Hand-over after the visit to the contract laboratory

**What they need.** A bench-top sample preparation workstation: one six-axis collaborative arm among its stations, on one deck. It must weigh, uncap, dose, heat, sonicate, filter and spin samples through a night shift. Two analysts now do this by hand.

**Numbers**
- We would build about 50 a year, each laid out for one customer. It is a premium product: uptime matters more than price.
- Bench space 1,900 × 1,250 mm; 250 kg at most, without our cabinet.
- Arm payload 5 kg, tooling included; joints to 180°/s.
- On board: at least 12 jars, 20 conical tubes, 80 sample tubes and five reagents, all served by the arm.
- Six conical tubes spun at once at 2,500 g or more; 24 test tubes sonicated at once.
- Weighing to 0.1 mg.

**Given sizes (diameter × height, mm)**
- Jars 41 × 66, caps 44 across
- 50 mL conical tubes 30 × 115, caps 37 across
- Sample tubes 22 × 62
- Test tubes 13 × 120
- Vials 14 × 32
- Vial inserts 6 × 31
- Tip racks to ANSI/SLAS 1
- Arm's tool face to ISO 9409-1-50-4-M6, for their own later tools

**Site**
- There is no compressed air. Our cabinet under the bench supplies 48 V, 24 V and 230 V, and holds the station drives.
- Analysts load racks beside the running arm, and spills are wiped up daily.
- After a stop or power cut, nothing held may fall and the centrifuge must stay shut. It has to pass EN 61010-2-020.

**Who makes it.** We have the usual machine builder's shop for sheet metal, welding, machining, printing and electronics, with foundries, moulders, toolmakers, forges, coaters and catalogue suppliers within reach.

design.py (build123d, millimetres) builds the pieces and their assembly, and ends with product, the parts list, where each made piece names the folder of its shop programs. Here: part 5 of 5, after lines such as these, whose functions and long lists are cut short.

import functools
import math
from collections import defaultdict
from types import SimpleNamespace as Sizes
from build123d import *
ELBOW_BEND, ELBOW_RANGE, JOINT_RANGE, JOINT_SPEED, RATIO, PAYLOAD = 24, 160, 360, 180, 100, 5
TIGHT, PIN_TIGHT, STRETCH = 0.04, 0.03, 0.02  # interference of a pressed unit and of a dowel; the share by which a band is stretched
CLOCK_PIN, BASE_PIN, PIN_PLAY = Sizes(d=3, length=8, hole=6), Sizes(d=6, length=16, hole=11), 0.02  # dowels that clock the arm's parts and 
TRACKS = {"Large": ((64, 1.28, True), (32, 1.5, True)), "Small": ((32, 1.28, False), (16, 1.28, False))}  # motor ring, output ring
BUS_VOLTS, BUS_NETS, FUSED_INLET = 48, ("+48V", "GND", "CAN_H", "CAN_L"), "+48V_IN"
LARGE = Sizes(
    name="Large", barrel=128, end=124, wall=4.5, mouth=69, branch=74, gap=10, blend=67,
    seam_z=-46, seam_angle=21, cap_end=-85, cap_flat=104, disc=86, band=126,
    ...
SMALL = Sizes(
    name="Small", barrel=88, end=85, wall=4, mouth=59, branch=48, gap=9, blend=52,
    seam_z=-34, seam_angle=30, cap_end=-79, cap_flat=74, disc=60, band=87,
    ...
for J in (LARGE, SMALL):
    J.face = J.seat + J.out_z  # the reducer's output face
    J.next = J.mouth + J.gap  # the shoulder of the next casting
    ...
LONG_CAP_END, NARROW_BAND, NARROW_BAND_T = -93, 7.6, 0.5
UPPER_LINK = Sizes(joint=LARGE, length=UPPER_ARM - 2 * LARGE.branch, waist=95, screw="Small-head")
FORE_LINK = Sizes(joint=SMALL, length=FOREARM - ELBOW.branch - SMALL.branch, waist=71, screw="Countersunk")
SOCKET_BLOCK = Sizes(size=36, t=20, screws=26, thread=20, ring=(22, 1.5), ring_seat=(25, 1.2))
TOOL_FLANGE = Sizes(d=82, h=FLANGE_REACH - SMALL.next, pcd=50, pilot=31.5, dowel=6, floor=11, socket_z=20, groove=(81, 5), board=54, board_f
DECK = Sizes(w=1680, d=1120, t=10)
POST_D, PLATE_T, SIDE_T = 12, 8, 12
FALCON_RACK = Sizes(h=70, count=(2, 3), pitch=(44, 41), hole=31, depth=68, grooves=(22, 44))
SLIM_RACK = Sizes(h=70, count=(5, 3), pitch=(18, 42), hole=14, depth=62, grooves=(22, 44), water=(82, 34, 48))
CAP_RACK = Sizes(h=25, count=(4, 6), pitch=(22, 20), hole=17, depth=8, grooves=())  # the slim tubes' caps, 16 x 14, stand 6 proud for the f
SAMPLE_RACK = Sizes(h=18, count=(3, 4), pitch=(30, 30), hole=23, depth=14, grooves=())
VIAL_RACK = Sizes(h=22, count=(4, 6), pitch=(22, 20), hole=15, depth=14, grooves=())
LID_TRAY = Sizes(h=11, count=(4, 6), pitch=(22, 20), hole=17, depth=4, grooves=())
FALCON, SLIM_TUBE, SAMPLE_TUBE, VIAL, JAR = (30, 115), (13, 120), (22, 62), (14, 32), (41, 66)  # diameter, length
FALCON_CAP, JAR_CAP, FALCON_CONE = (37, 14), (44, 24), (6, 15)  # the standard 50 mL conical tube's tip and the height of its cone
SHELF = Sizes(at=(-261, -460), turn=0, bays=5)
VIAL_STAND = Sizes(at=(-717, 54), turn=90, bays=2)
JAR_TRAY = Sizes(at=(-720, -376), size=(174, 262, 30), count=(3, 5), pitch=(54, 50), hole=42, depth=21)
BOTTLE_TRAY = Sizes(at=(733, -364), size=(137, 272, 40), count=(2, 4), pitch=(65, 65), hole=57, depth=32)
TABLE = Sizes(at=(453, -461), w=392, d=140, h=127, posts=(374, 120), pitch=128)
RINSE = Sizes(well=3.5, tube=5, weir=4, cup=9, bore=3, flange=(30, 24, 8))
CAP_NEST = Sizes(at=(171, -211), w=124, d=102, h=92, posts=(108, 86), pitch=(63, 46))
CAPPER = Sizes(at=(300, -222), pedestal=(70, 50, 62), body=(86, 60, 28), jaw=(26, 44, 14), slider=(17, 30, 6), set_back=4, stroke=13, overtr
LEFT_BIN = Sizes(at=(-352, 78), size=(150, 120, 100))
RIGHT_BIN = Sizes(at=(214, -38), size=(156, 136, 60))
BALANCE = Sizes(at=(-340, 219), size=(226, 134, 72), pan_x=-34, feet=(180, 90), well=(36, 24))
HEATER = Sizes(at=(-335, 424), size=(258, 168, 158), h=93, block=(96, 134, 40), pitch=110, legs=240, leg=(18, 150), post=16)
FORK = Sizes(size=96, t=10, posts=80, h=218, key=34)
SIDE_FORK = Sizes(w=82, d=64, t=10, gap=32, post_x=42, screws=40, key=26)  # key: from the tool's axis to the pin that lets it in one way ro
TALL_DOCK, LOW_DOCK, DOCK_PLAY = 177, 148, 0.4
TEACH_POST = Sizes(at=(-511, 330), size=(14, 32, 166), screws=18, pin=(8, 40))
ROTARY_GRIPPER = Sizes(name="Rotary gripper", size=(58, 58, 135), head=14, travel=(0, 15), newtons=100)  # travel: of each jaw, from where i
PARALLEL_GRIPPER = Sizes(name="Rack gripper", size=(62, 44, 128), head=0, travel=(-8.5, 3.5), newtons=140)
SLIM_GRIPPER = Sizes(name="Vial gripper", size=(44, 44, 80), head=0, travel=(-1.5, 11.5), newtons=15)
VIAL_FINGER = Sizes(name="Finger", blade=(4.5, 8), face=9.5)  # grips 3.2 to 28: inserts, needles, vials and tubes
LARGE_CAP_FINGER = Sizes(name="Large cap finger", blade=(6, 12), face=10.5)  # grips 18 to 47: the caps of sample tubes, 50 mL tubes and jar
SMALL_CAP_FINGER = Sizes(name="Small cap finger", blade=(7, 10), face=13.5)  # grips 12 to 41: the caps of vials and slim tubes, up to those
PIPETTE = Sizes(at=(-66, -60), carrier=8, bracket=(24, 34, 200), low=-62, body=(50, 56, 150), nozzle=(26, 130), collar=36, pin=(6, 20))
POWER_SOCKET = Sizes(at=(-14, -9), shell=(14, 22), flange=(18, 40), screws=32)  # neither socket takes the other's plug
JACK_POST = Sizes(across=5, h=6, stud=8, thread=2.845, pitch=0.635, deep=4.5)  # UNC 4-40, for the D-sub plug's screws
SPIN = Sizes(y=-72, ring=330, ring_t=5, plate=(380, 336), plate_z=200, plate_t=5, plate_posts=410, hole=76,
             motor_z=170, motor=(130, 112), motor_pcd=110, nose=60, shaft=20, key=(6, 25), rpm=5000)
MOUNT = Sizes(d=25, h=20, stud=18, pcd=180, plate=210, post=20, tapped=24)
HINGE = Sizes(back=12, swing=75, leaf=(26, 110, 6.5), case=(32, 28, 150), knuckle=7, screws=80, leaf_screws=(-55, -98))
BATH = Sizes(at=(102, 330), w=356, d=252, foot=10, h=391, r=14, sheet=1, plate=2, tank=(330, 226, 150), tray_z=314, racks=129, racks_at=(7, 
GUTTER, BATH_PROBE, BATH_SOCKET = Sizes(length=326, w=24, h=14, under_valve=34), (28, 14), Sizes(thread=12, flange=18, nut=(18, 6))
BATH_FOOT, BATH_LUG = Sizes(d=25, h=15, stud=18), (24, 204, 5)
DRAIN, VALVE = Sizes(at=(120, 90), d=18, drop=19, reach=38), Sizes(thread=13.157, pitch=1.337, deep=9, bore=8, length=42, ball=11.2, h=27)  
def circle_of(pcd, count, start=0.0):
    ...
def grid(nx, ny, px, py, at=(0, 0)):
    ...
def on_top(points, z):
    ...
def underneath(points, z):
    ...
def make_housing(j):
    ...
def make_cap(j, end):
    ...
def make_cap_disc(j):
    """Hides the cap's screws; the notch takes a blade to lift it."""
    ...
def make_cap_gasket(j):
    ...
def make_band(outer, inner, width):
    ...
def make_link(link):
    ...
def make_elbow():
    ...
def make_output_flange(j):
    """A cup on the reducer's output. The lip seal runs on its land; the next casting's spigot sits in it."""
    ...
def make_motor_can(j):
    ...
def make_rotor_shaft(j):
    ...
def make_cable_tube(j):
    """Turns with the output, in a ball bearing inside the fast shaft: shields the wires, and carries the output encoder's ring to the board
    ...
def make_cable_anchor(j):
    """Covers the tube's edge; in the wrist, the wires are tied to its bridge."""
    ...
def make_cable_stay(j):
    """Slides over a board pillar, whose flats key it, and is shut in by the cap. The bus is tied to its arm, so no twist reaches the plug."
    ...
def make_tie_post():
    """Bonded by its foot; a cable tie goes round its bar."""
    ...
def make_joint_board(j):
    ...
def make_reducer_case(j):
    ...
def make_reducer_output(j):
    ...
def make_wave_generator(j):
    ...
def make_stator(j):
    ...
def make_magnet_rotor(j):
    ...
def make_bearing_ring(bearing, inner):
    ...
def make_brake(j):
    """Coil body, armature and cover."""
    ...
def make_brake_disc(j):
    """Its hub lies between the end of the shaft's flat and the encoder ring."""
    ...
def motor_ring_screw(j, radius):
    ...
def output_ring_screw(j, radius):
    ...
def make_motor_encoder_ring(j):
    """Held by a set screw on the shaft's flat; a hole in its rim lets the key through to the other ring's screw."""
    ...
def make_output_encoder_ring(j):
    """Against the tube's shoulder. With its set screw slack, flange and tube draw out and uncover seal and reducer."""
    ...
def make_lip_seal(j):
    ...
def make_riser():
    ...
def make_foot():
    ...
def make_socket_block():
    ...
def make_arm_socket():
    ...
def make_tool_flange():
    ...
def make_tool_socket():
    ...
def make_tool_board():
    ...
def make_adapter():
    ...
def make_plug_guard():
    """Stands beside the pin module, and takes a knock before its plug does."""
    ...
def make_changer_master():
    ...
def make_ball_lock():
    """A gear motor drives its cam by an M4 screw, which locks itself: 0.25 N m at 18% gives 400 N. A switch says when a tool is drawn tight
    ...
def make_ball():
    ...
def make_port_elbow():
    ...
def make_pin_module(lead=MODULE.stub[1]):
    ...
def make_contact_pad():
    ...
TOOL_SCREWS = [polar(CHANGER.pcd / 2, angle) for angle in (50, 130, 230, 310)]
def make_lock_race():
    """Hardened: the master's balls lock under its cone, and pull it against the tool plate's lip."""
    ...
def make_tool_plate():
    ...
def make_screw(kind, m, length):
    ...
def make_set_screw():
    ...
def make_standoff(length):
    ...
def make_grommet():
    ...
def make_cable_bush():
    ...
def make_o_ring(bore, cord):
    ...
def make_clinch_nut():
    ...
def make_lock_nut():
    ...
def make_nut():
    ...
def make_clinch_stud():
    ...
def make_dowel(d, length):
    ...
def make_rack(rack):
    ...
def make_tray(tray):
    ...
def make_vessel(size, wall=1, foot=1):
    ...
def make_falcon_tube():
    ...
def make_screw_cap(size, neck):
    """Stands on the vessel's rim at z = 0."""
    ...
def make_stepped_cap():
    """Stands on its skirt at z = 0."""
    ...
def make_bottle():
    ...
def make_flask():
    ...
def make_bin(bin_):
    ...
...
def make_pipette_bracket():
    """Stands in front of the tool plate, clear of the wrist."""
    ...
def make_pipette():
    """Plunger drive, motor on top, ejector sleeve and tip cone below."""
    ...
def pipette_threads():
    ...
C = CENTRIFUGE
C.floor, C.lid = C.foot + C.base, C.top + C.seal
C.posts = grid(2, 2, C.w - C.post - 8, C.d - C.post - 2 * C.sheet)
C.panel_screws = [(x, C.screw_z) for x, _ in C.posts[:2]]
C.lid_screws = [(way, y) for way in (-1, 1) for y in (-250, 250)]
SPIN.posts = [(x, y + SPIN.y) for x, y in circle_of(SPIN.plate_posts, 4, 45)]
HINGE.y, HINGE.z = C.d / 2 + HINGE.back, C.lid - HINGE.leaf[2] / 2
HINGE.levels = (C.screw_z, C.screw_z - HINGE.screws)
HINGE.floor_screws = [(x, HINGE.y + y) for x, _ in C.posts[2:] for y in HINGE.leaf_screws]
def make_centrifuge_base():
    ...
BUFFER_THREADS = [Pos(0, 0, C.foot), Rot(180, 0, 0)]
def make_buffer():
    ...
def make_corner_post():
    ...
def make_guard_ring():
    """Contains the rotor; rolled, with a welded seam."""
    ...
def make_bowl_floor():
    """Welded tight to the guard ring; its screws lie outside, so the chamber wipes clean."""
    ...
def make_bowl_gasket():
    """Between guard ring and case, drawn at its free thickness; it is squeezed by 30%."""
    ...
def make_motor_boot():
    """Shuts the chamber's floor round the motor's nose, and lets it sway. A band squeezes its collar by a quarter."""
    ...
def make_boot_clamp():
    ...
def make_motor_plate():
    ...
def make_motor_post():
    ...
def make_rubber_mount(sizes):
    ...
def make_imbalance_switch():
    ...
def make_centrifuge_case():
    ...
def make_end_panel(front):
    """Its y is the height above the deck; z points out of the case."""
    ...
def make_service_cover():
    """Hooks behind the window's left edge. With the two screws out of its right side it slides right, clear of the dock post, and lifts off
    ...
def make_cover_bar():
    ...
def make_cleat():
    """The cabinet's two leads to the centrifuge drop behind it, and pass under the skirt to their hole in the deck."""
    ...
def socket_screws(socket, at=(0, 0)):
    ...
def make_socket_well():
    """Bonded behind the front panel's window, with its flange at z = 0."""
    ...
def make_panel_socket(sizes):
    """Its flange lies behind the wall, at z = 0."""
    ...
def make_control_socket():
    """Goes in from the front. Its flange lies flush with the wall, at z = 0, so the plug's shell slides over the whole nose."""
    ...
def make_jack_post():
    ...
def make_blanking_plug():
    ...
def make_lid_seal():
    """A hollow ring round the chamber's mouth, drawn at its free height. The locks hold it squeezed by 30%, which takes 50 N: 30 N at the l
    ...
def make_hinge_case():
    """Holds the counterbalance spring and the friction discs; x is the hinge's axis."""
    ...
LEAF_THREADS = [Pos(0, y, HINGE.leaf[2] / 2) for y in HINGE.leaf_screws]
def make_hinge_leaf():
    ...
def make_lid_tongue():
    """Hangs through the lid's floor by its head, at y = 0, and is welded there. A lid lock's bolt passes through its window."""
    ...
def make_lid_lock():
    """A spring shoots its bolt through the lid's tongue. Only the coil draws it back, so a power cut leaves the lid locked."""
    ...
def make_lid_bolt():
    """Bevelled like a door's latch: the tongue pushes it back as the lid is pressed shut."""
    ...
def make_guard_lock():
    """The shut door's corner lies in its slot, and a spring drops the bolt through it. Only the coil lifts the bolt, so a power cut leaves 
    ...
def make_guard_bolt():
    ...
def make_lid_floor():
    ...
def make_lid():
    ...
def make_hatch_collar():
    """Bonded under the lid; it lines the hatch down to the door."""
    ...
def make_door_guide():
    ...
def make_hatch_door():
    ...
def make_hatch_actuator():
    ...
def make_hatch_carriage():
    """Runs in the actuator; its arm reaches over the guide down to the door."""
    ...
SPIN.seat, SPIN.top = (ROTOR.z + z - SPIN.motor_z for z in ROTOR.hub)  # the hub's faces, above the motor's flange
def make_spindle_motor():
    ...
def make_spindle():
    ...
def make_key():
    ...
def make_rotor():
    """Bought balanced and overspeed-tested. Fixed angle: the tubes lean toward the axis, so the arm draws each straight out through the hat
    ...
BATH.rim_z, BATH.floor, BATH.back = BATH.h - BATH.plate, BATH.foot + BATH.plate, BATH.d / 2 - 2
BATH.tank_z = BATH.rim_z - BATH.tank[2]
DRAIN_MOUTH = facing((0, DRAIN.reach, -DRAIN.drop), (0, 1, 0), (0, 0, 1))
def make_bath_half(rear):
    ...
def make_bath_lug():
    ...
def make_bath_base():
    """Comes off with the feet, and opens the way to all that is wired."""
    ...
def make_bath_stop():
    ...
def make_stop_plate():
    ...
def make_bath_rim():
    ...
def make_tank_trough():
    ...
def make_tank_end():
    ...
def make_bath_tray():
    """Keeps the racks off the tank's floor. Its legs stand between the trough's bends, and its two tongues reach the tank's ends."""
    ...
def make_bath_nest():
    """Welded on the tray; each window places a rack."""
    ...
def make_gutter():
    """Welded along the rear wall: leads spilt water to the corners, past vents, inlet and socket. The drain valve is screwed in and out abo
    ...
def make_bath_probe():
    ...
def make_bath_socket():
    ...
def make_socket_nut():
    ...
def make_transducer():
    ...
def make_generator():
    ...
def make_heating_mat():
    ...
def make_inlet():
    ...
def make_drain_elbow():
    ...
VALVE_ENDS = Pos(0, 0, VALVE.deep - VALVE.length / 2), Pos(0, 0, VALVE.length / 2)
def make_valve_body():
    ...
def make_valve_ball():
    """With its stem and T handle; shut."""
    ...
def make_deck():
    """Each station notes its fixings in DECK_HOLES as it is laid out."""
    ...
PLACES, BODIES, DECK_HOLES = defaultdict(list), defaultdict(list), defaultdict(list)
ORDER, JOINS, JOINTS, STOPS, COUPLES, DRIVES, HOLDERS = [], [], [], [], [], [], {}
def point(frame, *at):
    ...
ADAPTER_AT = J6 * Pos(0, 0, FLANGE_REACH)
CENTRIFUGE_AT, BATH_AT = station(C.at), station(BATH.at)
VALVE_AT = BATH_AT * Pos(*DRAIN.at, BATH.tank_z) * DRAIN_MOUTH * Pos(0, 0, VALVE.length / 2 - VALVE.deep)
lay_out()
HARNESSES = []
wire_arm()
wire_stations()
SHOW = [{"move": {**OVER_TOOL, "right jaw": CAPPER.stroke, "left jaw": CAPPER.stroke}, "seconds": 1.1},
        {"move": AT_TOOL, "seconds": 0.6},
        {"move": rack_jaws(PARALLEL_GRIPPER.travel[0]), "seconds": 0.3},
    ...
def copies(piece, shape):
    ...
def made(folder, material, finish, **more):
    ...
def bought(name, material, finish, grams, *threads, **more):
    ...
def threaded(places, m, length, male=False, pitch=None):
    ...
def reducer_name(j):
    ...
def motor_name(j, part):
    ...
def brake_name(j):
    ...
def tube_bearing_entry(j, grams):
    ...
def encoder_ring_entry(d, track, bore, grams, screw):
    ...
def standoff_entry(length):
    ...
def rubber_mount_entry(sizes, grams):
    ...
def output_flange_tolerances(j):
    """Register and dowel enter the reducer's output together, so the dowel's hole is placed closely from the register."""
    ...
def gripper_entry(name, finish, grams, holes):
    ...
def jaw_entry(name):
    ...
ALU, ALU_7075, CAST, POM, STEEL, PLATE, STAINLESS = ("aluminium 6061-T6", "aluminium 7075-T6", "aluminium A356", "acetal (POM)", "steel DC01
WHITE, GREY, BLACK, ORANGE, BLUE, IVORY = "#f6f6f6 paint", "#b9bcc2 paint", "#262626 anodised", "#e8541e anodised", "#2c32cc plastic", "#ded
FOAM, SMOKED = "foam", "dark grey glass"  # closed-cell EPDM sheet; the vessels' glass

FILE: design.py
SPINDLE = "positioning servo spindle motor, 750 W, 2.4 N m to 3000 rpm, 5000 rpm at most, with two ball bearings and an encoder"
BALL_LOCK = "electric ball-lock cartridge 29, six balls, 24 V gear motor on a self-locking screw, 400 N, with a locked switch"
BALL_VALVE = "hexagon-bodied drain ball valve, G1/4 male and female, bore 8, PTFE seats"
ACTUATOR = "rodless lead screw actuator, 24 V, 40 N, stroke 210, with limit switches"
HATCH_LOCK = "solenoid guard lock, spring to lock, 24 V 6 W to release, holds 1300 N, two safety contacts that close with the door in and bolted"
LID_LATCH = "solenoid lid lock with a latch bolt, spring to lock, 24 V 12 W or by hand to release, holds 1300 N, two safety contacts that close with the tongue in and bolted"
LID_HINGE = "counterbalanced torque hinge for lids, spring 22 N m, friction 6 N m, stops at 0 and 75 degrees"
CLAMP = "electric parallel gripper actuator, 24 V, 140 N, stroke 38, self-locking"
TOGGLE_CLAMP = "side-mounted toggle clamp, 500 N, self-locking past centre, with an adjustable rubber-tipped spindle"
CAP_GRIPPER = "electric rotary gripper actuator, 24 V, 100 N, stroke 30, self-locking jaws, 1.5 N m peak, endless turn"
VIAL_GRIPPER = "slim electric parallel gripper actuator, 24 V, 15 N, stroke 26, self-locking"
RACK_GRIPPER = "electric parallel gripper actuator, 24 V, 140 N, stroke 24, self-locking"

if __name__ == "__main__":
    assembly = Compound(children=[
        *copies("Deck", make_deck()),  # Deck
        *copies("Riser", make_riser()),  # Riser
        *copies("Foot", make_foot()),  # Foot
        *copies("Socket block", make_socket_block()),  # Socket block
        *copies("Socket O-ring", make_o_ring(*SOCKET_BLOCK.ring)),  # Socket O-ring
        *copies("Arm socket", make_arm_socket()),  # Arm socket
        *copies("Large housing", make_housing(LARGE)),  # Large housing
        *copies("Small housing", make_housing(SMALL)),  # Small housing
        *copies("Upper arm link", make_link(UPPER_LINK)),  # Upper arm link
        *copies("Elbow", make_elbow()),  # Elbow
        *copies("Forearm link", make_link(FORE_LINK)),  # Forearm link
        *copies("Large cap", make_cap(LARGE, LARGE.cap_end)),  # Large cap
        *copies("Small cap", make_cap(SMALL, SMALL.cap_end)),  # Small cap
        *copies("White small cap", make_cap(SMALL, SMALL.cap_end)),  # White small cap
        *copies("Long cap", make_cap(SMALL, LONG_CAP_END)),  # Long cap
        *copies("Upper arm band", make_band(LARGE.end + 1.6, (LARGE.end - 2 * NARROW_BAND_T) * (1 - STRETCH / 2), NARROW_BAND)),  # Upper arm band
        *copies("Forearm band", make_band(SMALL.end + 1.6, (SMALL.end - 2 * NARROW_BAND_T) * (1 - STRETCH / 2), NARROW_BAND)),  # Forearm band
        *copies("Large band", make_band(LARGE.band, LARGE.rim * (1 - STRETCH), LARGE.gap - 0.3)),  # Large band
        *copies("Small band", make_band(SMALL.band, SMALL.rim * (1 - STRETCH), SMALL.gap - 0.3)),  # Small band
        *copies("Large cap disc", make_cap_disc(LARGE)),  # Large cap disc
        *copies("Small cap disc", make_cap_disc(SMALL)),  # Small cap disc
        *copies("Large cap gasket", make_cap_gasket(LARGE)),  # Large cap gasket
        *copies("Small cap gasket", make_cap_gasket(SMALL)),  # Small cap gasket
        *copies("Large output flange", make_output_flange(LARGE)),  # Large output flange
        *copies("Small output flange", make_output_flange(SMALL)),  # Small output flange
        *copies("Large motor can", make_motor_can(LARGE)),  # Large motor can
        *copies("Small motor can", make_motor_can(SMALL)),  # Small motor can
        *copies("Large rotor shaft", make_rotor_shaft(LARGE)),  # Large rotor shaft
        *copies("Small rotor shaft", make_rotor_shaft(SMALL)),  # Small rotor shaft
        *copies("Large cable tube", make_cable_tube(LARGE)),  # Large cable tube
        *copies("Small cable tube", make_cable_tube(SMALL)),  # Small cable tube
        *copies("Large cable anchor", make_cable_anchor(LARGE)),  # Large cable anchor
        *copies("Small cable anchor", make_cable_anchor(SMALL)),  # Small cable anchor
        *copies("Small cable stay", make_cable_stay(SMALL)),  # Small cable stay
        *copies("Large cable stay", make_cable_stay(LARGE)),  # Large cable stay
        *copies("Large drive board", make_joint_board(LARGE)),  # Large drive board
        *copies("Small drive board", make_joint_board(SMALL)),  # Small drive board
        *copies("Large reducer", make_reducer_case(LARGE)),  # Large reducer
        *copies("Small reducer", make_reducer_case(SMALL)),  # Small reducer
        *copies("Large reducer output", make_reducer_output(LARGE)),  # Large reducer output
        *copies("Small reducer output", make_reducer_output(SMALL)),  # Small reducer output
        *copies("Large wave generator", make_wave_generator(LARGE)),  # Large wave generator
        *copies("Small wave generator", make_wave_generator(SMALL)),  # Small wave generator
        *copies("Large stator", make_stator(LARGE)),  # Large stator
        *copies("Small stator", make_stator(SMALL)),  # Small stator
        *copies("Large magnet rotor", make_magnet_rotor(LARGE)),  # Large magnet rotor
        *copies("Small magnet rotor", make_magnet_rotor(SMALL)),  # Small magnet rotor
        *copies("Large bearing inner ring", make_bearing_ring(LARGE.bearing, True)),  # Large bearing inner ring
        *copies("Small bearing inner ring", make_bearing_ring(SMALL.bearing, True)),  # Small bearing inner ring
        *copies("Large bearing outer ring", make_bearing_ring(LARGE.bearing, False)),  # Large bearing outer ring
        *copies("Small bearing outer ring", make_bearing_ring(SMALL.bearing, False)),  # Small bearing outer ring
        *copies("Large brake", make_brake(LARGE)),  # Large brake
        *copies("Small brake", make_brake(SMALL)),  # Small brake
        *copies("Large brake disc", make_brake_disc(LARGE)),  # Large brake disc
        *copies("Small brake disc", make_brake_disc(SMALL)),  # Small brake disc
        *copies("Large motor encoder ring", make_motor_encoder_ring(LARGE)),  # Large motor encoder ring
        *copies("Small motor encoder ring", make_motor_encoder_ring(SMALL)),  # Small motor encoder ring
        *copies("Large output encoder ring", make_output_encoder_ring(LARGE)),  # Large output encoder ring
        *copies("Small output encoder ring", make_output_encoder_ring(SMALL)),  # Small output encoder ring
        *copies("Large tube bearing inner ring", make_bearing_ring(LARGE.tube_bearing, True)),  # Large tube bearing inner ring
        *copies("Large tube bearing outer ring", make_bearing_ring(LARGE.tube_bearing, False)),  # Large tube bearing outer ring
        *copies("Small tube bearing inner ring", make_bearing_ring(SMALL.tube_bearing, True)),  # Small tube bearing inner ring
        *copies("Small tube bearing outer ring", make_bearing_ring(SMALL.tube_bearing, False)),  # Small tube bearing outer ring
        *copies("Large lip seal", make_lip_seal(LARGE)),  # Large lip seal
        *copies("Small lip seal", make_lip_seal(SMALL)),  # Small lip seal
        *copies("Tool flange", make_tool_flange()),  # Tool flange
        *copies("Tool socket", make_tool_socket()),  # Tool socket
        *copies("Tool board", make_tool_board()),  # Tool board
        *copies("Flange dowel", make_dowel(TOOL_FLANGE.dowel, 12)),  # Flange dowel
        *copies("Clock pin", make_dowel(CLOCK_PIN.d, CLOCK_PIN.length)),  # Clock pin

        *copies("Cartridge pin", make_dowel(CLOCK_PIN.d, 12)),  # Cartridge pin
        *copies("Base pin", make_dowel(BASE_PIN.d, BASE_PIN.length)),  # Base pin
        *copies("Adapter", make_adapter()),  # Adapter
        *copies("Plug guard", make_plug_guard()),  # Plug guard
        *copies("Changer master", make_changer_master()),  # Changer master
        *copies("Guide pin", make_dowel(4, 14)),  # Guide pin
        *copies("Ball lock", make_ball_lock()),  # Ball lock
        *copies("Lock ball", make_ball()),  # Lock ball
        *copies("Port elbow", make_port_elbow()),  # Port elbow
        *copies("Pin module", make_pin_module()),  # Pin module
        *copies("Tool pin module", make_pin_module(36)),  # Tool pin module
        *copies("Tool plate", make_tool_plate()),  # Tool plate
        *copies("Lock race", make_lock_race()),  # Lock race
        *copies("Dock disc", make_dock_disc()),  # Dock disc
        *copies("Dock post", make_post(FORK.h)),  # Dock post
        *copies("Dock fork", make_fork()),  # Dock fork
        *copies("Side fork", make_side_fork()),  # Side fork
        *copies("Low dock upright", make_upright(SIDE_T, 52, LOW_DOCK, SIDE_FORK.screws)),  # Low dock upright
        *copies("Tall dock upright", make_upright(SIDE_T, 52, TALL_DOCK, SIDE_FORK.screws)),  # Tall dock upright
        *copies("Rotary gripper", make_gripper(ROTARY_GRIPPER, DISC_SCREWS)),  # Rotary gripper
        *copies("Rotary gripper head", make_gripper_head(ROTARY_GRIPPER)),  # Rotary gripper head
        *copies("Rotary gripper jaw", make_gripper_jaw(ROTARY_GRIPPER)),  # Rotary gripper jaw
        *copies("Vial gripper", make_gripper(SLIM_GRIPPER, TOOL_SCREWS)),  # Vial gripper
        *copies("Vial gripper jaw", make_gripper_jaw(SLIM_GRIPPER)),  # Vial gripper jaw
        *copies("Rack gripper", make_gripper(PARALLEL_GRIPPER, TOOL_SCREWS)),  # Rack gripper
        *copies("Rack gripper jaw", make_gripper_jaw(PARALLEL_GRIPPER)),  # Rack gripper jaw
        *copies("Pipette shelf", make_pipette_shelf()),  # Pipette shelf
        *copies("Dock pin", make_dowel(*PIPETTE.pin)),  # Dock pin
        *copies("Tool saddle", make_saddle()),  # Tool saddle
        *copies("Teach post", make_teach_post()),  # Teach post
        *copies("Teach pin", make_dowel(*TEACH_POST.pin)),  # Teach pin
        *copies("Finger", make_finger(VIAL_FINGER)),  # Finger
        *copies("Large cap finger", make_finger(LARGE_CAP_FINGER)),  # Large cap finger
        *copies("Small cap finger", make_finger(SMALL_CAP_FINGER)),  # Small cap finger
        *copies("Rack finger", make_rack_finger()),  # Rack finger
        *copies("Pipette carrier", make_pipette_carrier()),  # Pipette carrier
        *copies("Pipette bracket", make_pipette_bracket()),  # Pipette bracket
        *copies("Pipette", make_pipette()),  # Pipette
        *copies("Centrifuge base", make_centrifuge_base()),  # Centrifuge base
        *copies("Centrifuge foot", make_buffer()),  # Centrifuge foot
        *copies("Corner post", make_corner_post()),  # Corner post
        *copies("Bowl post", make_post(SPIN.plate_z - C.floor, 20)),  # Bowl post
        *copies("Bowl floor", make_bowl_floor()),  # Bowl floor
        *copies("Guard ring", make_guard_ring()),  # Guard ring
        *copies("Bowl gasket", make_bowl_gasket()),  # Bowl gasket
        *copies("Motor boot", make_motor_boot()),  # Motor boot
        *copies("Boot clamp", make_boot_clamp()),  # Boot clamp
        *copies("Motor plate", make_motor_plate()),  # Motor plate
        *copies("Motor post", make_motor_post()),  # Motor post
        *copies("Motor mount", make_rubber_mount(MOUNT)),  # Motor mount
        *copies("Imbalance switch", make_imbalance_switch()),  # Imbalance switch
        *copies("Spindle motor", make_spindle_motor()),  # Spindle motor
        *copies("Spindle", make_spindle()),  # Spindle
        *copies("Rotor key", make_key()),  # Rotor key
        *copies("Rotor", make_rotor()),  # Rotor
        *copies("Rotor washer", make_band(30, 6.4, 3)),  # Rotor washer
        *copies("Centrifuge case", make_centrifuge_case()),  # Centrifuge case
        *copies("Front panel", make_end_panel(True)),  # Front panel
        *copies("Rear panel", make_end_panel(False)),  # Rear panel
        *copies("Service cover", make_service_cover()),  # Service cover
        *copies("Cover bar", make_cover_bar()),  # Cover bar
        *copies("Cleat", make_cleat()),  # Cleat
        *copies("Socket well", make_socket_well()),  # Socket well
        *copies("Panel socket", make_panel_socket(POWER_SOCKET)),  # Panel socket
        *copies("Control socket", make_control_socket()),  # Control socket
        *copies("Jack post", make_jack_post()),  # Jack post
        *copies("Jack post nut", make_nut()),  # Jack post nut
        *copies("Blanking plug", make_blanking_plug()),  # Blanking plug
        *copies("Lid seal", make_lid_seal()),  # Lid seal
        *copies("Lid hinge", make_hinge_case()),  # Lid hinge
        *copies("Lid hinge leaf", make_hinge_leaf()),  # Lid hinge leaf
        *copies("Lid tongue", make_lid_tongue()),  # Lid tongue
        *copies("Lid lock", make_lid_lock()),  # Lid lock
        *copies("Lid lock bolt", make_lid_bolt()),  # Lid lock bolt
        *copies("Clinch nut", make_clinch_nut()),  # Clinch nut
        *copies("Earth stud", make_clinch_stud()),  # Earth stud
        *copies("Lock nut", make_lock_nut()),  # Lock nut
        *copies("Lid floor", make_lid_floor()),  # Lid floor
        *copies("Lid", make_lid()),  # Lid
        *copies("Hatch collar", make_hatch_collar()),  # Hatch collar
        *copies("Hatch door", make_hatch_door()),  # Hatch door
        *copies("Door guide", make_door_guide()),  # Door guide
        *copies("Hatch actuator", make_hatch_actuator()),  # Hatch actuator
        *copies("Hatch carriage", make_hatch_carriage()),  # Hatch carriage
        *copies("Guard lock", make_guard_lock()),  # Guard lock
        *copies("Guard lock bolt", make_guard_bolt()),  # Guard lock bolt
        *copies("Bath base", make_bath_base()),  # Bath base
        *copies("Bath front", make_bath_half(False)),  # Bath front
        *copies("Bath rear", make_bath_half(True)),  # Bath rear
        *copies("Bath lug", make_bath_lug()),  # Bath lug
        *copies("Bath rim", make_bath_rim()),  # Bath rim
        *copies("Tank trough", make_tank_trough()),  # Tank trough
        *copies("Tank end", make_tank_end()),  # Tank end
        *copies("Bath tray", make_bath_tray()),  # Bath tray
        *copies("Bath nest", make_bath_nest()),  # Bath nest
        *copies("Bath gutter", make_gutter()),  # Bath gutter
        *copies("Bath probe", make_bath_probe()),  # Bath probe
        *copies("Bath socket", make_bath_socket()),  # Bath socket
        *copies("Socket nut", make_socket_nut()),  # Socket nut
        *copies("Bath foot", make_rubber_mount(BATH_FOOT)),  # Bath foot
        *copies("Bath stop", make_bath_stop()),  # Bath stop
        *copies("Stop plate", make_stop_plate()),  # Stop plate
        *copies("Drain elbow", make_drain_elbow()),  # Drain elbow
        *copies("Drain valve", make_valve_body()),  # Drain valve
        *copies("Drain valve ball", make_valve_ball()),  # Drain valve ball
        *copies("Heating mat", make_heating_mat()),  # Heating mat
        *copies("Mains inlet", make_inlet()),  # Mains inlet
        *copies("Transducer", make_transducer()),  # Transducer
        *copies("Ultrasonic generator", make_generator()),  # Ultrasonic generator
        *copies("Block heater", make_heater()),  # Block heater
        *copies("Heater block", make_heater_block()),  # Heater block
        *copies("Heater leg", make_heater_leg()),  # Heater leg
        *copies("Heater post", make_post(HEATER.h, HEATER.post)),  # Heater post
        *copies("Weighing module", make_balance()),  # Weighing module
        *copies("Weighing cup", make_weighing_cup()),  # Weighing cup
        *copies("Filter upright", make_filter_upright()),  # Filter upright
        *copies("Filter head", make_filter_head()),  # Filter head
        *copies("Neck rest", make_neck_rest()),  # Neck rest
        *copies("Toggle clamp", make_toggle_clamp()),  # Toggle clamp
        *copies("Toggle lever", make_toggle_lever()),  # Toggle lever
        *copies("Shelf side", make_shelf_side(False)),  # Shelf side
        *copies("Stand side", make_shelf_side(True)),  # Stand side
        *copies("Shelf rail", make_rail(SHELF)),  # Shelf rail
        *copies("Stand rail", make_rail(VIAL_STAND)),  # Stand rail
        *copies("Cross bar", make_cross_bar()),  # Cross bar
        *copies("End bar", make_end_bar()),  # End bar
        *copies("Table post", make_post(TABLE.h)),  # Table post
        *copies("Table top", make_table_top()),  # Table top
        *copies("Needle frame", make_needle_frame()),  # Needle frame
        *copies("Needle plate", make_needle_plate()),  # Needle plate
        *copies("Needle", make_needle()),  # Needle
        *copies("Rinse nozzle", make_nozzle()),  # Rinse nozzle
        *copies("Nest post", make_post(CAP_NEST.h)),  # Nest post
        *copies("Cap nest", make_cap_nest()),  # Cap nest
        *copies("Nest plate", make_nest_plate()),  # Nest plate
        *copies("Capper pedestal", make_capper_pedestal()),  # Capper pedestal
        *copies("Capper gripper", make_capper_body()),  # Capper gripper
        *copies("Capper slider", make_capper_slider()),  # Capper slider
        *copies("Capper jaw", make_capper_jaw()),  # Capper jaw
        *copies("Jaw pad", make_jaw_pad()),  # Jaw pad
        *copies("Tip cheek", make_tip_cheek()),  # Tip cheek
        *copies("Tip shelf", make_tip_shelf()),  # Tip shelf
        *copies("Tip rack", make_tip_rack()),  # Tip rack
        *copies("Tip bin", make_bin(LEFT_BIN)),  # Tip bin
        *copies("Waste bin", make_bin(RIGHT_BIN)),  # Waste bin
        *copies("Falcon rack", make_rack(FALCON_RACK)),  # Falcon rack
        *copies("Slim tube rack", make_rack(SLIM_RACK)),  # Slim tube rack
        *copies("Cap rack", make_rack(CAP_RACK)),  # Cap rack
        *copies("Sample rack", make_rack(SAMPLE_RACK)),  # Sample rack
        *copies("Vial rack", make_rack(VIAL_RACK)),  # Vial rack
        *copies("Lid tray", make_rack(LID_TRAY)),  # Lid tray
        *copies("Jar tray", make_tray(JAR_TRAY)),  # Jar tray
        *copies("Bottle tray", make_tray(BOTTLE_TRAY)),  # Bottle tray
        *copies("Falcon tube", make_falcon_tube()),  # Falcon tube
        *copies("Falcon cap", make_screw_cap(FALCON_CAP, FALCON[0])),  # Falcon cap
        *copies("Stepped cap", make_stepped_cap()),  # Stepped cap
        *copies("Jar", make_vessel(JAR, 2, 2)),  # Jar
        *copies("Jar cap", make_screw_cap(JAR_CAP, JAR[0])),  # Jar cap
        *copies("Slim tube", make_vessel(SLIM_TUBE, foot=2)),  # Slim tube
        *copies("Sample tube", make_vessel(SAMPLE_TUBE, foot=2)),  # Sample tube
        *copies("Weighing tube", make_vessel((SLIM_TUBE[0], 85), foot=2)),  # Weighing tube
        *copies("Vial", make_vessel(VIAL)),  # Vial
        *copies("Bottle", make_bottle()),  # Bottle
        *copies("Filter flask", make_flask()),  # Filter flask
        *copies("Tie post", make_tie_post()),  # Tie post
        *copies("Grommet", make_grommet()),  # Grommet
        *copies("Cable bush", make_cable_bush()),  # Cable bush
        *copies("Contact pad", make_contact_pad()),  # Contact pad
        *copies("Standoff 10", make_standoff(10)),  # Standoff 10
        *copies("Standoff 15", make_standoff(15)),  # Standoff 15
        *copies("Standoff 20", make_standoff(20)),  # Standoff 20
        *copies("Standoff 25", make_standoff(25)),  # Standoff 25
        *copies("Button screw M3x8", make_screw("Button", 3, 8)),  # Button screw M3x8
        *copies("Button screw M4x10", make_screw("Button", 4, 10)),  # Button screw M4x10
        *copies("Button screw M4x12", make_screw("Button", 4, 12)),  # Button screw M4x12
        *copies("Button screw M4x8", make_screw("Button", 4, 8)),  # Button screw M4x8
        *copies("Button screw M5x10", make_screw("Button", 5, 10)),  # Button screw M5x10
        *copies("Button screw M6x12", make_screw("Button", 6, 12)),  # Button screw M6x12
        *copies("Button screw M6x20", make_screw("Button", 6, 20)),  # Button screw M6x20
        *copies("Cap screw M2.5x12", make_screw("Cap", 2.5, 12)),  # Cap screw M2.5x12
        *copies("Cap screw M2.5x20", make_screw("Cap", 2.5, 20)),  # Cap screw M2.5x20
        *copies("Cap screw M3x10", make_screw("Cap", 3, 10)),  # Cap screw M3x10
        *copies("Cap screw M3x16", make_screw("Cap", 3, 16)),  # Cap screw M3x16
        *copies("Cap screw M3x20", make_screw("Cap", 3, 20)),  # Cap screw M3x20
        *copies("Cap screw M3x25", make_screw("Cap", 3, 25)),  # Cap screw M3x25
        *copies("Cap screw M3x30", make_screw("Cap", 3, 30)),  # Cap screw M3x30
        *copies("Cap screw M3x8", make_screw("Cap", 3, 8)),  # Cap screw M3x8
        *copies("Cap screw M4x12", make_screw("Cap", 4, 12)),  # Cap screw M4x12
        *copies("Cap screw M4x16", make_screw("Cap", 4, 16)),  # Cap screw M4x16
        *copies("Cap screw M4x20", make_screw("Cap", 4, 20)),  # Cap screw M4x20
        *copies("Cap screw M4x25", make_screw("Cap", 4, 25)),  # Cap screw M4x25
        *copies("Cap screw M4x30", make_screw("Cap", 4, 30)),  # Cap screw M4x30
        *copies("Cap screw M5x16", make_screw("Cap", 5, 16)),  # Cap screw M5x16
        *copies("Cap screw M5x20", make_screw("Cap", 5, 20)),  # Cap screw M5x20
        *copies("Cap screw M5x50", make_screw("Cap", 5, 50)),  # Cap screw M5x50
        *copies("Cap screw M6x8", make_screw("Cap", 6, 8)),  # Cap screw M6x8
        *copies("Cap screw M6x10", make_screw("Cap", 6, 10)),  # Cap screw M6x10
        *copies("Cap screw M6x16", make_screw("Cap", 6, 16)),  # Cap screw M6x16
        *copies("Cap screw M6x20", make_screw("Cap", 6, 20)),  # Cap screw M6x20
        *copies("Cap screw M6x50", make_screw("Cap", 6, 50)),  # Cap screw M6x50
        *copies("Cap screw M8x12", make_screw("Cap", 8, 12)),  # Cap screw M8x12
        *copies("Cap screw M8x30", make_screw("Cap", 8, 30)),  # Cap screw M8x30
        *copies("Countersunk screw M3x10", make_screw("Countersunk", 3, 10)),  # Countersunk screw M3x10
        *copies("Countersunk screw M3x12", make_screw("Countersunk", 3, 12)),  # Countersunk screw M3x12
        *copies("Countersunk screw M4x12", make_screw("Countersunk", 4, 12)),  # Countersunk screw M4x12
        *copies("Countersunk screw M6x10", make_screw("Countersunk", 6, 10)),  # Countersunk screw M6x10
        *copies("Countersunk screw M6x20", make_screw("Countersunk", 6, 20)),  # Countersunk screw M6x20
        *copies("Countersunk screw M8x16", make_screw("Countersunk", 8, 16)),  # Countersunk screw M8x16
        *copies("Countersunk screw M8x25", make_screw("Countersunk", 8, 25)),  # Countersunk screw M8x25
        *copies("Set screw M2x4", make_set_screw()),  # Set screw M2x4
        *copies("Small-head screw M4x14", make_screw("Small-head", 4, 14)),  # Small-head screw M4x14
    ])
    product = {
        "name": "Cobot sample preparation workstation",
        "yearly": 50,
        "pieces": {
            "Deck": made("deck", ALU, "#d4d4d6 anodised"),
            "Riser": made("riser", ALU, "#8e9094 anodised"),
            "Foot": made("foot", ALU, GREY),
            "Socket block": made("socket_block", ALU, GREY),
            "Socket O-ring": {"bought": "ORING 22x1.5"},
            "Arm socket": bought("hybrid panel socket M23, 2 power contacts 20 A and 2 data contacts, 63 V", "brass", "nickel", 55, threaded([Location()], 20, 9, True, 1.5)),
            "Large housing": made("large_housing", CAST, GREY),
            "Small housing": made("small_housing", CAST, WHITE),
            "Upper arm link": made("upper_arm_link", CAST, GREY),
            "Elbow": made("elbow", CAST, WHITE),
            "Forearm link": made("forearm_link", CAST, WHITE),
            "Large cap": made("large_cap", "PA12", WHITE),
            "Small cap": made("small_cap", "PA12", "#d5d7db paint"),
            "White small cap": made("small_cap", "PA12", WHITE),
            "Long cap": made("long_cap", "PA12", "#d5d7db paint"),
            "Upper arm band": made("upper_arm_band", "silicone", BLUE),
            "Forearm band": made("forearm_band", "silicone", BLUE),
            "Large band": made("large_band", "silicone", BLUE),
            "Small band": made("small_band", "silicone", BLUE),
            "Large cap disc": made("large_cap_disc", "PA12", WHITE),
            "Small cap disc": made("small_cap_disc", "PA12", WHITE),
            "Large cap gasket": made("large_cap_gasket", FOAM, "#d8d8da plastic"),
            "Small cap gasket": made("small_cap_gasket", FOAM, "#d8d8da plastic"),
            "Large output flange": made("large_output_flange", ALU_7075, "dark grey anodised"),
            "Small output flange": made("small_output_flange", ALU_7075, "dark grey anodised"),
            "Large motor can": made("large_motor_can", ALU, "aluminium"),
            "Small motor can": made("small_motor_can", ALU, "aluminium"),
            "Large rotor shaft": made("large_rotor_shaft", "alloy steel 42CrMo4", "bright steel"),
            "Small rotor shaft": made("small_rotor_shaft", "alloy steel 42CrMo4", "bright steel"),
            "Large cable tube": made("large_cable_tube", STAINLESS, "stainless steel"),
            "Small cable tube": made("small_cable_tube", STAINLESS, "stainless steel"),
            "Large cable anchor": made("large_cable_anchor", "PA12", "black plastic"),
            "Small cable anchor": made("small_cable_anchor", "PA12", "black plastic"),
            "Small cable stay": made("small_cable_stay", "PA12", "black plastic"),
            "Large cable stay": made("large_cable_stay", "PA12", "black plastic"),
            "Large drive board": made("large_drive_board", "FR4", "green"),
            "Small drive board": made("small_drive_board", "FR4", "green"),
            "Large reducer": bought(reducer_name(LARGE), "alloy steel", "grey steel", LARGE.grams[0]),
            "Small reducer": bought(reducer_name(SMALL), "alloy steel", "grey steel", SMALL.grams[0]),
            "Large reducer output": bought(reducer_name(LARGE), "bearing steel", "bright steel", LARGE.grams[1], threaded(on_top(circle_of(LARGE.out_pcd, LARGE.unit_n), LARGE.out_z), LARGE.unit_m, 1.5 * LARGE.unit_m)),
            "Small reducer output": bought(reducer_name(SMALL), "bearing steel", "bright steel", SMALL.grams[1], threaded(on_top(circle_of(SMALL.out_pcd, SMALL.unit_n), SMALL.out_z), SMALL.unit_m, 1.5 * SMALL.unit_m)),
            "Large wave generator": bought(reducer_name(LARGE), "alloy steel", "bright steel", LARGE.grams[2], threaded(underneath(circle_of(LARGE.in_pcd, LARGE.in_n), LARGE.in_z), LARGE.in_m, 4.5)),
            "Small wave generator": bought(reducer_name(SMALL), "alloy steel", "bright steel", SMALL.grams[2], threaded(underneath(circle_of(SMALL.in_pcd, SMALL.in_n), SMALL.in_z), SMALL.in_m, 4.5)),
            "Large stator": bought(motor_name(LARGE, "stator"), "laminated silicon steel", "copper", LARGE.grams[3]),
            "Small stator": bought(motor_name(SMALL, "stator"), "laminated silicon steel", "copper", SMALL.grams[3]),
            "Large magnet rotor": bought(motor_name(LARGE, "rotor"), "steel ring with neodymium magnets", "nickel", LARGE.grams[4]),
            "Small magnet rotor": bought(motor_name(SMALL, "rotor"), "steel ring with neodymium magnets", "nickel", SMALL.grams[4]),
            "Large bearing inner ring": {"bought": "BEARING " + LARGE.bearing[0]},
            "Small bearing inner ring": {"bought": "BEARING " + SMALL.bearing[0]},
            "Large bearing outer ring": {"bought": "BEARING " + LARGE.bearing[0]},
            "Small bearing outer ring": {"bought": "BEARING " + SMALL.bearing[0]},
            "Large brake": bought(brake_name(LARGE), "steel", "blackened steel", 0.88 * LARGE.grams[5]),
            "Small brake": bought(brake_name(SMALL), "steel", "blackened steel", 0.88 * SMALL.grams[5]),
            "Large brake disc": bought(brake_name(LARGE), "steel", "grey steel", 0.12 * LARGE.grams[5]),
            "Small brake disc": bought(brake_name(SMALL), "steel", "grey steel", 0.12 * SMALL.grams[5]),
            "Large motor encoder ring": encoder_ring_entry(LARGE.rings[0], TRACKS["Large"][0], LARGE.hub, LARGE.grams[6], motor_ring_screw(LARGE, LARGE.rings[0] / 2)),
            "Small motor encoder ring": encoder_ring_entry(SMALL.rings[0], TRACKS["Small"][0], SMALL.hub, SMALL.grams[6], motor_ring_screw(SMALL, SMALL.rings[0] / 2)),
            "Large output encoder ring": encoder_ring_entry(LARGE.rings[1], TRACKS["Large"][1], LARGE.ring_seat, 0.25 * LARGE.grams[6], output_ring_screw(LARGE, LARGE.rings[1] / 2)),
            "Small output encoder ring": encoder_ring_entry(SMALL.rings[1], TRACKS["Small"][1], SMALL.ring_seat, 0.25 * SMALL.grams[6], output_ring_screw(SMALL, SMALL.rings[1] / 2)),
            "Large tube bearing inner ring": tube_bearing_entry(LARGE, 2.5),
            "Large tube bearing outer ring": tube_bearing_entry(LARGE, 3.4),
            "Small tube bearing inner ring": tube_bearing_entry(SMALL, 0.8),
            "Small tube bearing outer ring": tube_bearing_entry(SMALL, 1.1),
            "Large lip seal": bought("rotary lip seal {} x {} x {}, NBR".format(*LARGE.seal), "rubber NBR", "black rubber", LARGE.seal[0] / 12),
            "Small lip seal": bought("rotary lip seal {} x {} x {}, NBR".format(*SMALL.seal), "rubber NBR", "black rubber", SMALL.seal[0] / 12),
            "Tool flange": made("tool_flange", ALU, "aluminium"),
            "Tool socket": bought("circular connector M8 A, 8 pins, panel, 30 V, 1.5 A", "brass", "nickel", 7, threaded([Location()], 8, 7, True, 0.5)),
            "Tool board": made("tool_board", "FR4", "green"),
            "Flange dowel": {"bought": "ISO2338 6x12"},
            "Clock pin": {"bought": "ISO2338 3x8"},
            "Cartridge pin": {"bought": "ISO2338 3x12"},
            "Base pin": {"bought": "ISO2338 6x16"},
            "Adapter": made("adapter", ALU, "aluminium"),
            "Plug guard": made("plug_guard", ALU, "aluminium"),
            "Changer master": made("changer_master", ALU, ORANGE),
            "Guide pin": {"bought": "ISO2338 4x14"},
            "Ball lock": bought(BALL_LOCK, "steel", ORANGE, 130),
            "Lock ball": bought(BALL_LOCK, "bearing steel", "bright steel", 0.9),
            "Port elbow": bought("45 degree breather elbow M5", "aluminium", "#c8321a anodised", 4, threaded([Location()], 5, 5, True)),
            "Pin module": bought("spring-pin module for a tool changer, 4 pins, 24 V 5 A", "PBT", "black plastic", 26),
            "Tool pin module": bought("contact module for a tool plate, 4 pins, 24 V 5 A, with lead", "PBT", "black plastic", 28),
            "Tool plate": made("tool_plate", ALU, ORANGE),
            "Lock race": made("lock_race", "stainless steel 420", "dark grey steel"),
            "Dock disc": made("dock_disc", ALU, "aluminium"),
            "Dock post": made("dock_post", ALU, BLACK),
            "Dock fork": made("dock_fork", ALU, BLACK),
            "Side fork": made("side_fork", ALU, BLACK),
            "Low dock upright": made("low_dock_upright", ALU, BLACK),
            "Tall dock upright": made("tall_dock_upright", ALU, BLACK),
            "Rotary gripper": gripper_entry(CAP_GRIPPER, "#1c1c1c paint", 1030, DISC_SCREWS),
            "Rotary gripper head": bought(CAP_GRIPPER, "aluminium", "#1c1c1c paint", 120),
            "Rotary gripper jaw": jaw_entry(CAP_GRIPPER),
            "Vial gripper": gripper_entry(VIAL_GRIPPER, "aluminium", 250, TOOL_SCREWS),
            "Vial gripper jaw": jaw_entry(VIAL_GRIPPER),
            "Rack gripper": gripper_entry(RACK_GRIPPER, "#484848 paint", 700, TOOL_SCREWS),
            "Rack gripper jaw": jaw_entry(RACK_GRIPPER),
            "Pipette shelf": made("pipette_shelf", ALU, BLACK),
            "Dock pin": {"bought": "ISO2338 6x20"},
            "Tool saddle": made("tool_saddle", ALU, "#505050 anodised"),
            "Teach post": made("teach_post", ALU, BLACK),
            "Teach pin": {"bought": "ISO2338 8x40", "finish": "blackened steel"},
            "Finger": made("finger", ALU_7075, BLACK),
            "Large cap finger": made("large_cap_finger", ALU_7075, BLACK),
            "Small cap finger": made("small_cap_finger", ALU_7075, BLACK),
            "Rack finger": made("rack_finger", ALU, "#ececec anodised"),
            "Pipette carrier": made("pipette_carrier", ALU, "aluminium"),
            "Pipette bracket": made("pipette_bracket", ALU, "aluminium"),
            "Pipette": bought("air-displacement pipetting module, 1000 uL, 24 V, with tip ejector", "aluminium", "#dcdcdc paint", 620, threaded(pipette_threads(), 5, 10)),
            "Centrifuge base": made("centrifuge_base", PLATE, "dark grey paint"),
            "Centrifuge foot": bought("rubber buffer mount 40 x 30 M8, two tapped holes", "rubber NR", "black rubber", 81, threaded(BUFFER_THREADS, 8, 8)),
            "Corner post": made("corner_post", ALU, "aluminium"),
            "Bowl post": made("bowl_post", ALU, BLACK),
            "Bowl floor": made("bowl_floor", PLATE, "#202020 paint"),
            "Guard ring": made("guard_ring", PLATE, "#202020 paint"),
            "Bowl gasket": made("bowl_gasket", FOAM, "black rubber"),
            "Motor boot": bought("flanged rubber boot for a 60 neck, flange 96", "rubber EPDM", "black rubber", 15),
            "Boot clamp": bought("stepless low-profile hose clamp, 62 closed, band 5 x 0.6", "stainless steel", "stainless steel", 5),
            "Motor plate": made("motor_plate", PLATE, "#202020 paint"),
            "Motor post": made("motor_post", ALU, BLACK),
            "Motor mount": rubber_mount_entry(MOUNT, 29),
            "Imbalance switch": bought("vibration switch, 24 V, opens at 1 g, with lead", "aluminium", "#202020 paint", 30),
            "Spindle motor": bought(SPINDLE, "steel", "#202020 paint", 3600, threaded(on_top(circle_of(SPIN.motor_pcd, 4), 0), 6, 12)),
            "Spindle": bought(SPINDLE, "steel", "bright steel", 2200, threaded([Pos(0, 0, SPIN.top - 1)], 6, 16)),
            "Rotor key": bought("parallel key DIN 6885 B 6 x 6 x 25", "steel C45", "bright steel", 7),
            "Rotor": bought("fixed-angle centrifuge rotor, 6 x 50 mL conical, 30 degrees, 6000 rpm, balanced to G 2.5, bore 20 with keyway", "aluminium", "#808080 anodised", 6700),
            "Rotor washer": bought("heavy washer 6.4 x 30 x 3", "steel", "blackened steel", 16),
            "Centrifuge case": made("centrifuge_case", STEEL, WHITE),
            "Front panel": made("front_panel", STEEL, WHITE),
            "Rear panel": made("rear_panel", STEEL, WHITE),
            "Service cover": made("service_cover", "PA12", WHITE),
            "Cover bar": made("cover_bar", ALU, "aluminium"),
            "Cleat": made("cleat", ALU, "aluminium"),
            "Socket well": made("socket_well", "PA12", "#c4c4c4 plastic"),
            "Panel socket": bought("hybrid servo panel socket, 3 + PE at 400 V 10 A and 4 screened signal contacts, flange tapped M3", "zinc", "nickel", 22, threaded(on_top(socket_screws(POWER_SOCKET), 0), 3, 5)),
            "Control socket": bought("high-density D-sub panel socket, shell A, 26 contacts, 60 V 3 A, solder cups", "steel", "nickel", 10),
            "Jack post": bought("D-sub jack post, UNC 4-40 female, M3 stud 8", "brass", "nickel", 1.3, threaded([Location()], 3, JACK_POST.stud, True),
                                threaded([Pos(0, 0, JACK_POST.h)], JACK_POST.thread, JACK_POST.deep, False, JACK_POST.pitch)),
            "Jack post nut": {"bought": "ISO4032 M3"},
            "Blanking plug": bought("blanking grommet for a 12 hole", "rubber EPDM", "black rubber", 1),
            "Lid seal": bought("self-adhesive hollow D seal 10 x 10, EPDM sponge, joined to a ring of 326, 50 N a metre at 30%", FOAM, "black rubber", 26),
            "Lid hinge": bought(LID_HINGE, "steel", WHITE, 480),
            "Lid hinge leaf": bought(LID_HINGE, "steel", "zinc steel", 160, threaded(LEAF_THREADS, 6, HINGE.leaf[2])),
            "Lid tongue": made("lid_tongue", STEEL, "#202020 paint"),
            "Lid lock": bought(LID_LATCH, "zinc", "#202020 paint", 380),
            "Lid lock bolt": bought(LID_LATCH, "steel", "bright steel", 35),
            "Clinch nut": {"bought": "CLINCH M4"},
            "Earth stud": {"bought": "STUD M4x12"},
            "Lock nut": {"bought": "ISO10511 M4"},
            "Lid floor": made("lid_floor", STEEL, "#202020 paint"),
            "Lid": made("lid", STEEL, WHITE),
            "Hatch collar": made("hatch_collar", "PA12", "#484848 plastic"),
            "Hatch door": made("hatch_door", STAINLESS, "stainless steel"),
            "Door guide": made("door_guide", POM, "black plastic"),
            "Hatch actuator": bought(ACTUATOR, "aluminium", "aluminium", 520),
            "Hatch carriage": bought(ACTUATOR, "aluminium", "aluminium", 55),
            "Guard lock": bought(HATCH_LOCK, "zinc", "#202020 paint", 170),
            "Guard lock bolt": bought(HATCH_LOCK, "steel", "bright steel", 10),
            "Bath base": made("bath_base", STAINLESS, "stainless steel"),
            "Bath front": made("bath_front", STAINLESS, "stainless steel"),
            "Bath rear": made("bath_rear", STAINLESS, "stainless steel"),
            "Bath lug": made("bath_lug", STAINLESS, "stainless steel"),
            "Bath rim": made("bath_rim", STAINLESS, "stainless steel"),
            "Tank trough": made("tank_trough", STAINLESS, "stainless steel"),
            "Tank end": made("tank_end", STAINLESS, "stainless steel"),
            "Bath tray": made("bath_tray", STAINLESS, "stainless steel"),
            "Bath nest": made("bath_nest", STAINLESS, "stainless steel"),
            "Bath gutter": made("bath_gutter", STAINLESS, "stainless steel"),
            "Bath probe": bought("bond-on level and temperature sensor for steel tanks, 5 V, to 105 C", "PPS", "black plastic", 18),
            "Bath socket": bought("circular connector M12 A, 4 pins, panel, IP67, with leads", "brass", "nickel", 16, threaded([Location()], BATH_SOCKET.thread, 10, True, 1)),
            "Socket nut": {"bought": "ISO4035 M12x1"},
            "Bath foot": rubber_mount_entry(BATH_FOOT, 26),
            "Bath stop": made("bath_stop", ALU, "aluminium"),
            "Stop plate": made("stop_plate", ALU, "aluminium"),

            "Drain elbow": bought("weld-on elbow, G1/4 female", "stainless steel 304", "stainless steel", 90, threaded([DRAIN_MOUTH], VALVE.thread, VALVE.deep + 1, False, VALVE.pitch)),
            "Drain valve": bought(BALL_VALVE, "brass", "nickel", 62, *(threaded([at], VALVE.thread, VALVE.deep, male, VALVE.pitch) for at, male in zip(VALVE_ENDS, (True, False)))),
            "Drain valve ball": bought(BALL_VALVE, "brass", "red paint", 7),
            "Heating mat": bought("self-adhesive heating mat 230 V 300 W with thermostat and thermal fuse", "glass cloth in silicone", "#b5482a plastic", 60),
            "Mains inlet": bought("IEC appliance inlet with switch and 4 A fuse, C14, snap-in, 1 mm, linked inside", "PA6", "black plastic", 28),
            "Transducer": bought("ultrasonic transducer 40 kHz 60 W", "aluminium", "aluminium", 290),
            "Ultrasonic generator": bought("ultrasonic generator 230 V 240 W 40 kHz, with heater relay, sensor input and isolated RS-485 control", "steel", "zinc steel", 800),
            "Block heater": bought("dry block heater for two blocks, 24 V 150 W, with an RS-485 controller, thermostat and thermal fuse", "steel", "#1e1e1e paint", 5200, threaded(underneath(HEATER_SCREWS, 0), 6, 12)),
            "Heater block": made("heater_block", ALU, "#505050 anodised"),
            "Heater leg": made("heater_leg", ALU, "#505050 anodised"),
            "Heater post": made("heater_post", ALU, "#505050 anodised"),
            "Weighing module": bought("weighing module 220 g x 0.1 mg, 24 V", "aluminium", "#c8c8c8 paint", 3300, threaded(underneath(grid(2, 2, *BALANCE.feet), 0), 6, 12)),
            "Weighing cup": made("weighing_cup", ALU, "aluminium"),
            "Filter upright": made("filter_upright", ALU, BLACK),
            "Filter head": made("filter_head", ALU, BLACK),
            "Neck rest": made("neck_rest", POM, IVORY),
            "Toggle clamp": bought(TOGGLE_CLAMP, "steel", "#ececec paint", 75),
            "Toggle lever": bought(TOGGLE_CLAMP, "steel", "#ececec paint", 95),
            "Shelf side": made("shelf_side", ALU, BLACK),
            "Stand side": made("stand_side", ALU, BLACK),
            "Shelf rail": made("shelf_rail", ALU, BLACK),
            "Stand rail": made("stand_rail", ALU, BLACK),
            "Cross bar": made("cross_bar", ALU, BLACK),
            "End bar": made("end_bar", ALU, BLACK),
            "Table post": made("table_post", ALU, BLACK),
            "Table top": made("table_top", ALU, BLACK),
            "Needle frame": made("needle_frame", ALU, BLACK),
            "Needle plate": made("needle_plate", ALU, BLACK),
            "Needle": bought("dispensing needle 2 x 45 with hub", "stainless steel", "stainless steel", 5, prop=True),
            "Rinse nozzle": bought("flanged needle rinse port with an overflow cup, feed and drain barbs for hose 6 x 4", "stainless steel", "chrome", 135, threaded(on_top(RINSE_SCREWS, 0), 4, RINSE.flange[2])),
            "Nest post": made("nest_post", ALU, BLACK),
            "Cap nest": made("cap_nest", POM, IVORY),
            "Nest plate": made("nest_plate", ALU, "aluminium"),
            "Capper pedestal": made("capper_pedestal", ALU, BLACK),
            "Capper gripper": bought(CLAMP, "aluminium", "#ececec paint", 380),
            "Capper slider": bought(CLAMP, "steel", "bright steel", 45, threaded(on_top(JAW_SCREWS, CAPPER.slider[2]), 4, 5.5)),
            "Capper jaw": made("capper_jaw", ALU, "#ececec anodised"),
            "Jaw pad": made("jaw_pad", "rubber NBR", "black rubber"),
            "Tip cheek": made("tip_cheek", ALU, BLACK),
            "Tip shelf": made("tip_shelf", ALU, BLACK),
            "Tip rack": bought("rack for 96 pipette tips", "PP", "white plastic", 70, prop=True),
            "Tip bin": made("tip_bin", "PA12", IVORY),
            "Waste bin": made("waste_bin", "PA12", "#bdbdbd plastic"),
            "Falcon rack": made("falcon_rack", POM, IVORY),
            "Slim tube rack": made("slim_tube_rack", POM, IVORY),
            "Cap rack": made("cap_rack", POM, IVORY),
            "Sample rack": made("sample_rack", POM, IVORY),
            "Vial rack": made("vial_rack", POM, IVORY),
            "Lid tray": made("lid_tray", POM, IVORY),
            "Jar tray": made("jar_tray", POM, IVORY),
            "Bottle tray": made("bottle_tray", POM, IVORY),
            "Falcon tube": bought("conical centrifuge tube 50 mL, 30 x 115", "PP", "clear", 10, prop=True),
            "Falcon cap": bought("cap for a 50 mL tube", "PP", "#383838 plastic", 4, prop=True),
            "Stepped cap": bought("stepped cap for a 50 mL tube", "PP", "#383838 plastic", 6, prop=True),
            "Jar": bought("sample jar 60 mL", "glass", "clear", 45, prop=True),
            "Jar cap": bought("cap for a sample jar", "PP", "#2c2c2c plastic", 7, prop=True),
            "Slim tube": bought("test tube 13 x 120", "glass", SMOKED, 11, prop=True),
            "Sample tube": bought("sample tube 22 x 62", "glass", SMOKED, 11, prop=True),
            "Weighing tube": bought("test tube 13 x 85", "glass", "clear", 8, prop=True),
            "Vial": bought("vial 14 x 32", "glass", SMOKED, 3, prop=True),
            "Bottle": bought("reagent bottle 150 mL", "glass", SMOKED, 90, prop=True),
            "Filter flask": bought("conical flask 1 L", "glass", "clear", 380, prop=True),
            "Tie post": made("tie_post", "PA12", "black plastic"),
            "Grommet": bought("strain relief grommet for a 16 hole, cables of 5 to 6", "rubber EPDM", "black rubber", 2),
            "Cable bush": bought("open grommet for a 40 hole, bore 35", "rubber EPDM", "black rubber", 4),
            "Contact pad": bought("flat contact pad for a tool plate, 4 pins, 24 V 5 A", "PBT", "black plastic", 6),
            "Standoff 10": standoff_entry(10),
            "Standoff 15": standoff_entry(15),
            "Standoff 20": standoff_entry(20),
            "Standoff 25": standoff_entry(25),
            "Button screw M3x8": {"bought": "ISO7380 M3x8", "finish": "blackened steel"},
            "Button screw M4x10": {"bought": "ISO7380 M4x10", "finish": "blackened steel"},
            "Button screw M4x12": {"bought": "ISO7380 M4x12", "finish": "blackened steel"},
            "Button screw M4x8": {"bought": "ISO7380 M4x8", "finish": "blackened steel"},
            "Button screw M5x10": {"bought": "ISO7380 M5x10", "finish": "blackened steel"},
            "Button screw M6x12": {"bought": "ISO7380 M6x12", "finish": "blackened steel"},
            "Button screw M6x20": {"bought": "ISO7380 M6x20", "finish": "blackened steel"},
            "Cap screw M2.5x12": {"bought": "ISO4762 M2.5x12", "finish": "blackened steel"},
            "Cap screw M2.5x20": {"bought": "ISO4762 M2.5x20", "finish": "blackened steel"},
            "Cap screw M3x10": {"bought": "ISO4762 M3x10", "finish": "blackened steel"},
            "Cap screw M3x16": {"bought": "ISO4762 M3x16", "finish": "blackened steel"},
            "Cap screw M3x20": {"bought": "ISO4762 M3x20", "finish": "blackened steel"},
            "Cap screw M3x25": {"bought": "ISO4762 M3x25", "finish": "blackened steel"},
            "Cap screw M3x30": {"bought": "ISO4762 M3x30", "finish": "blackened steel"},
            "Cap screw M3x8": {"bought": "ISO4762 M3x8", "finish": "blackened steel"},
            "Cap screw M4x12": {"bought": "ISO4762 M4x12", "finish": "blackened steel"},
            "Cap screw M4x16": {"bought": "ISO4762 M4x16", "finish": "blackened steel"},
            "Cap screw M4x20": {"bought": "ISO4762 M4x20", "finish": "blackened steel"},
            "Cap screw M4x25": {"bought": "ISO4762 M4x25", "finish": "blackened steel"},
            "Cap screw M4x30": {"bought": "ISO4762 M4x30", "finish": "blackened steel"},
            "Cap screw M5x16": {"bought": "ISO4762 M5x16", "finish": "blackened steel"},
            "Cap screw M5x20": {"bought": "ISO4762 M5x20", "finish": "blackened steel"},
            "Cap screw M5x50": {"bought": "ISO4762 M5x50", "finish": "blackened steel"},
            "Cap screw M6x8": {"bought": "ISO4762 M6x8", "finish": "blackened steel"},
            "Cap screw M6x10": {"bought": "ISO4762 M6x10", "finish": "blackened steel"},
            "Cap screw M6x16": {"bought": "ISO4762 M6x16", "finish": "blackened steel"},
            "Cap screw M6x20": {"bought": "ISO4762 M6x20", "finish": "blackened steel"},
            "Cap screw M6x50": {"bought": "ISO4762 M6x50", "finish": "blackened steel"},
            "Cap screw M8x12": {"bought": "ISO4762 M8x12", "finish": "blackened steel"},
            "Cap screw M8x30": {"bought": "ISO4762 M8x30", "finish": "blackened steel"},
            "Countersunk screw M3x10": {"bought": "ISO10642 M3x10", "finish": "blackened steel"},
            "Countersunk screw M3x12": {"bought": "ISO10642 M3x12", "finish": "blackened steel"},
            "Countersunk screw M4x12": {"bought": "ISO10642 M4x12", "finish": "blackened steel"},
            "Countersunk screw M6x10": {"bought": "ISO10642 M6x10", "finish": "blackened steel"},
            "Countersunk screw M6x20": {"bought": "ISO10642 M6x20", "finish": "blackened steel"},
            "Countersunk screw M8x16": {"bought": "ISO10642 M8x16", "finish": "blackened steel"},
            "Countersunk screw M8x25": {"bought": "ISO10642 M8x25", "finish": "blackened steel"},
            "Set screw M2x4": {"bought": "ISO4026 M2x4", "finish": "blackened steel"},
            "Small-head screw M4x14": bought("countersunk socket screw M4x14 with a DIN 965 head, 8.8", "steel", "blackened steel", 1.5, threaded([Pos(0, 0, -2)], 4, 12, True)),
        },
        "bodies": BODIES,
        "joins": JOINS,
        "joints": JOINTS,
        "stops": STOPS,
        "couples": COUPLES,
        "drives": DRIVES,
        "tools": [{"on": "Tool flange-1", "at": point(ADAPTER_AT, 0, 0, 0), "payload_kg": PAYLOAD}],
        "harnesses": HARNESSES,
        "tolerances": {f"{j.name} output flange": output_flange_tolerances(j) for j in (LARGE, SMALL)},
        "order": ORDER,
        "show": SHOW,
        "spec": {"grams": 220000,
                 "volts": BUS_VOLTS, "size": [DECK.w, DECK.d, None],
                 "hot": {"Block heater-1": 105, "Heater block-1": 105, "Heater block-2": 105, "Heating mat-1": 80},
                 "flows": [{"of": "water", "bar": 0.02, "in": point(BATH_AT, *DRAIN.at, BATH.tank_z - 2), "out": point(VALVE_AT, 0, 0, VALVE.length / 2 - 2),
                            "open": {"drain": 90}, "shut": {"drain": 0}, "bore": 7}]},
    }
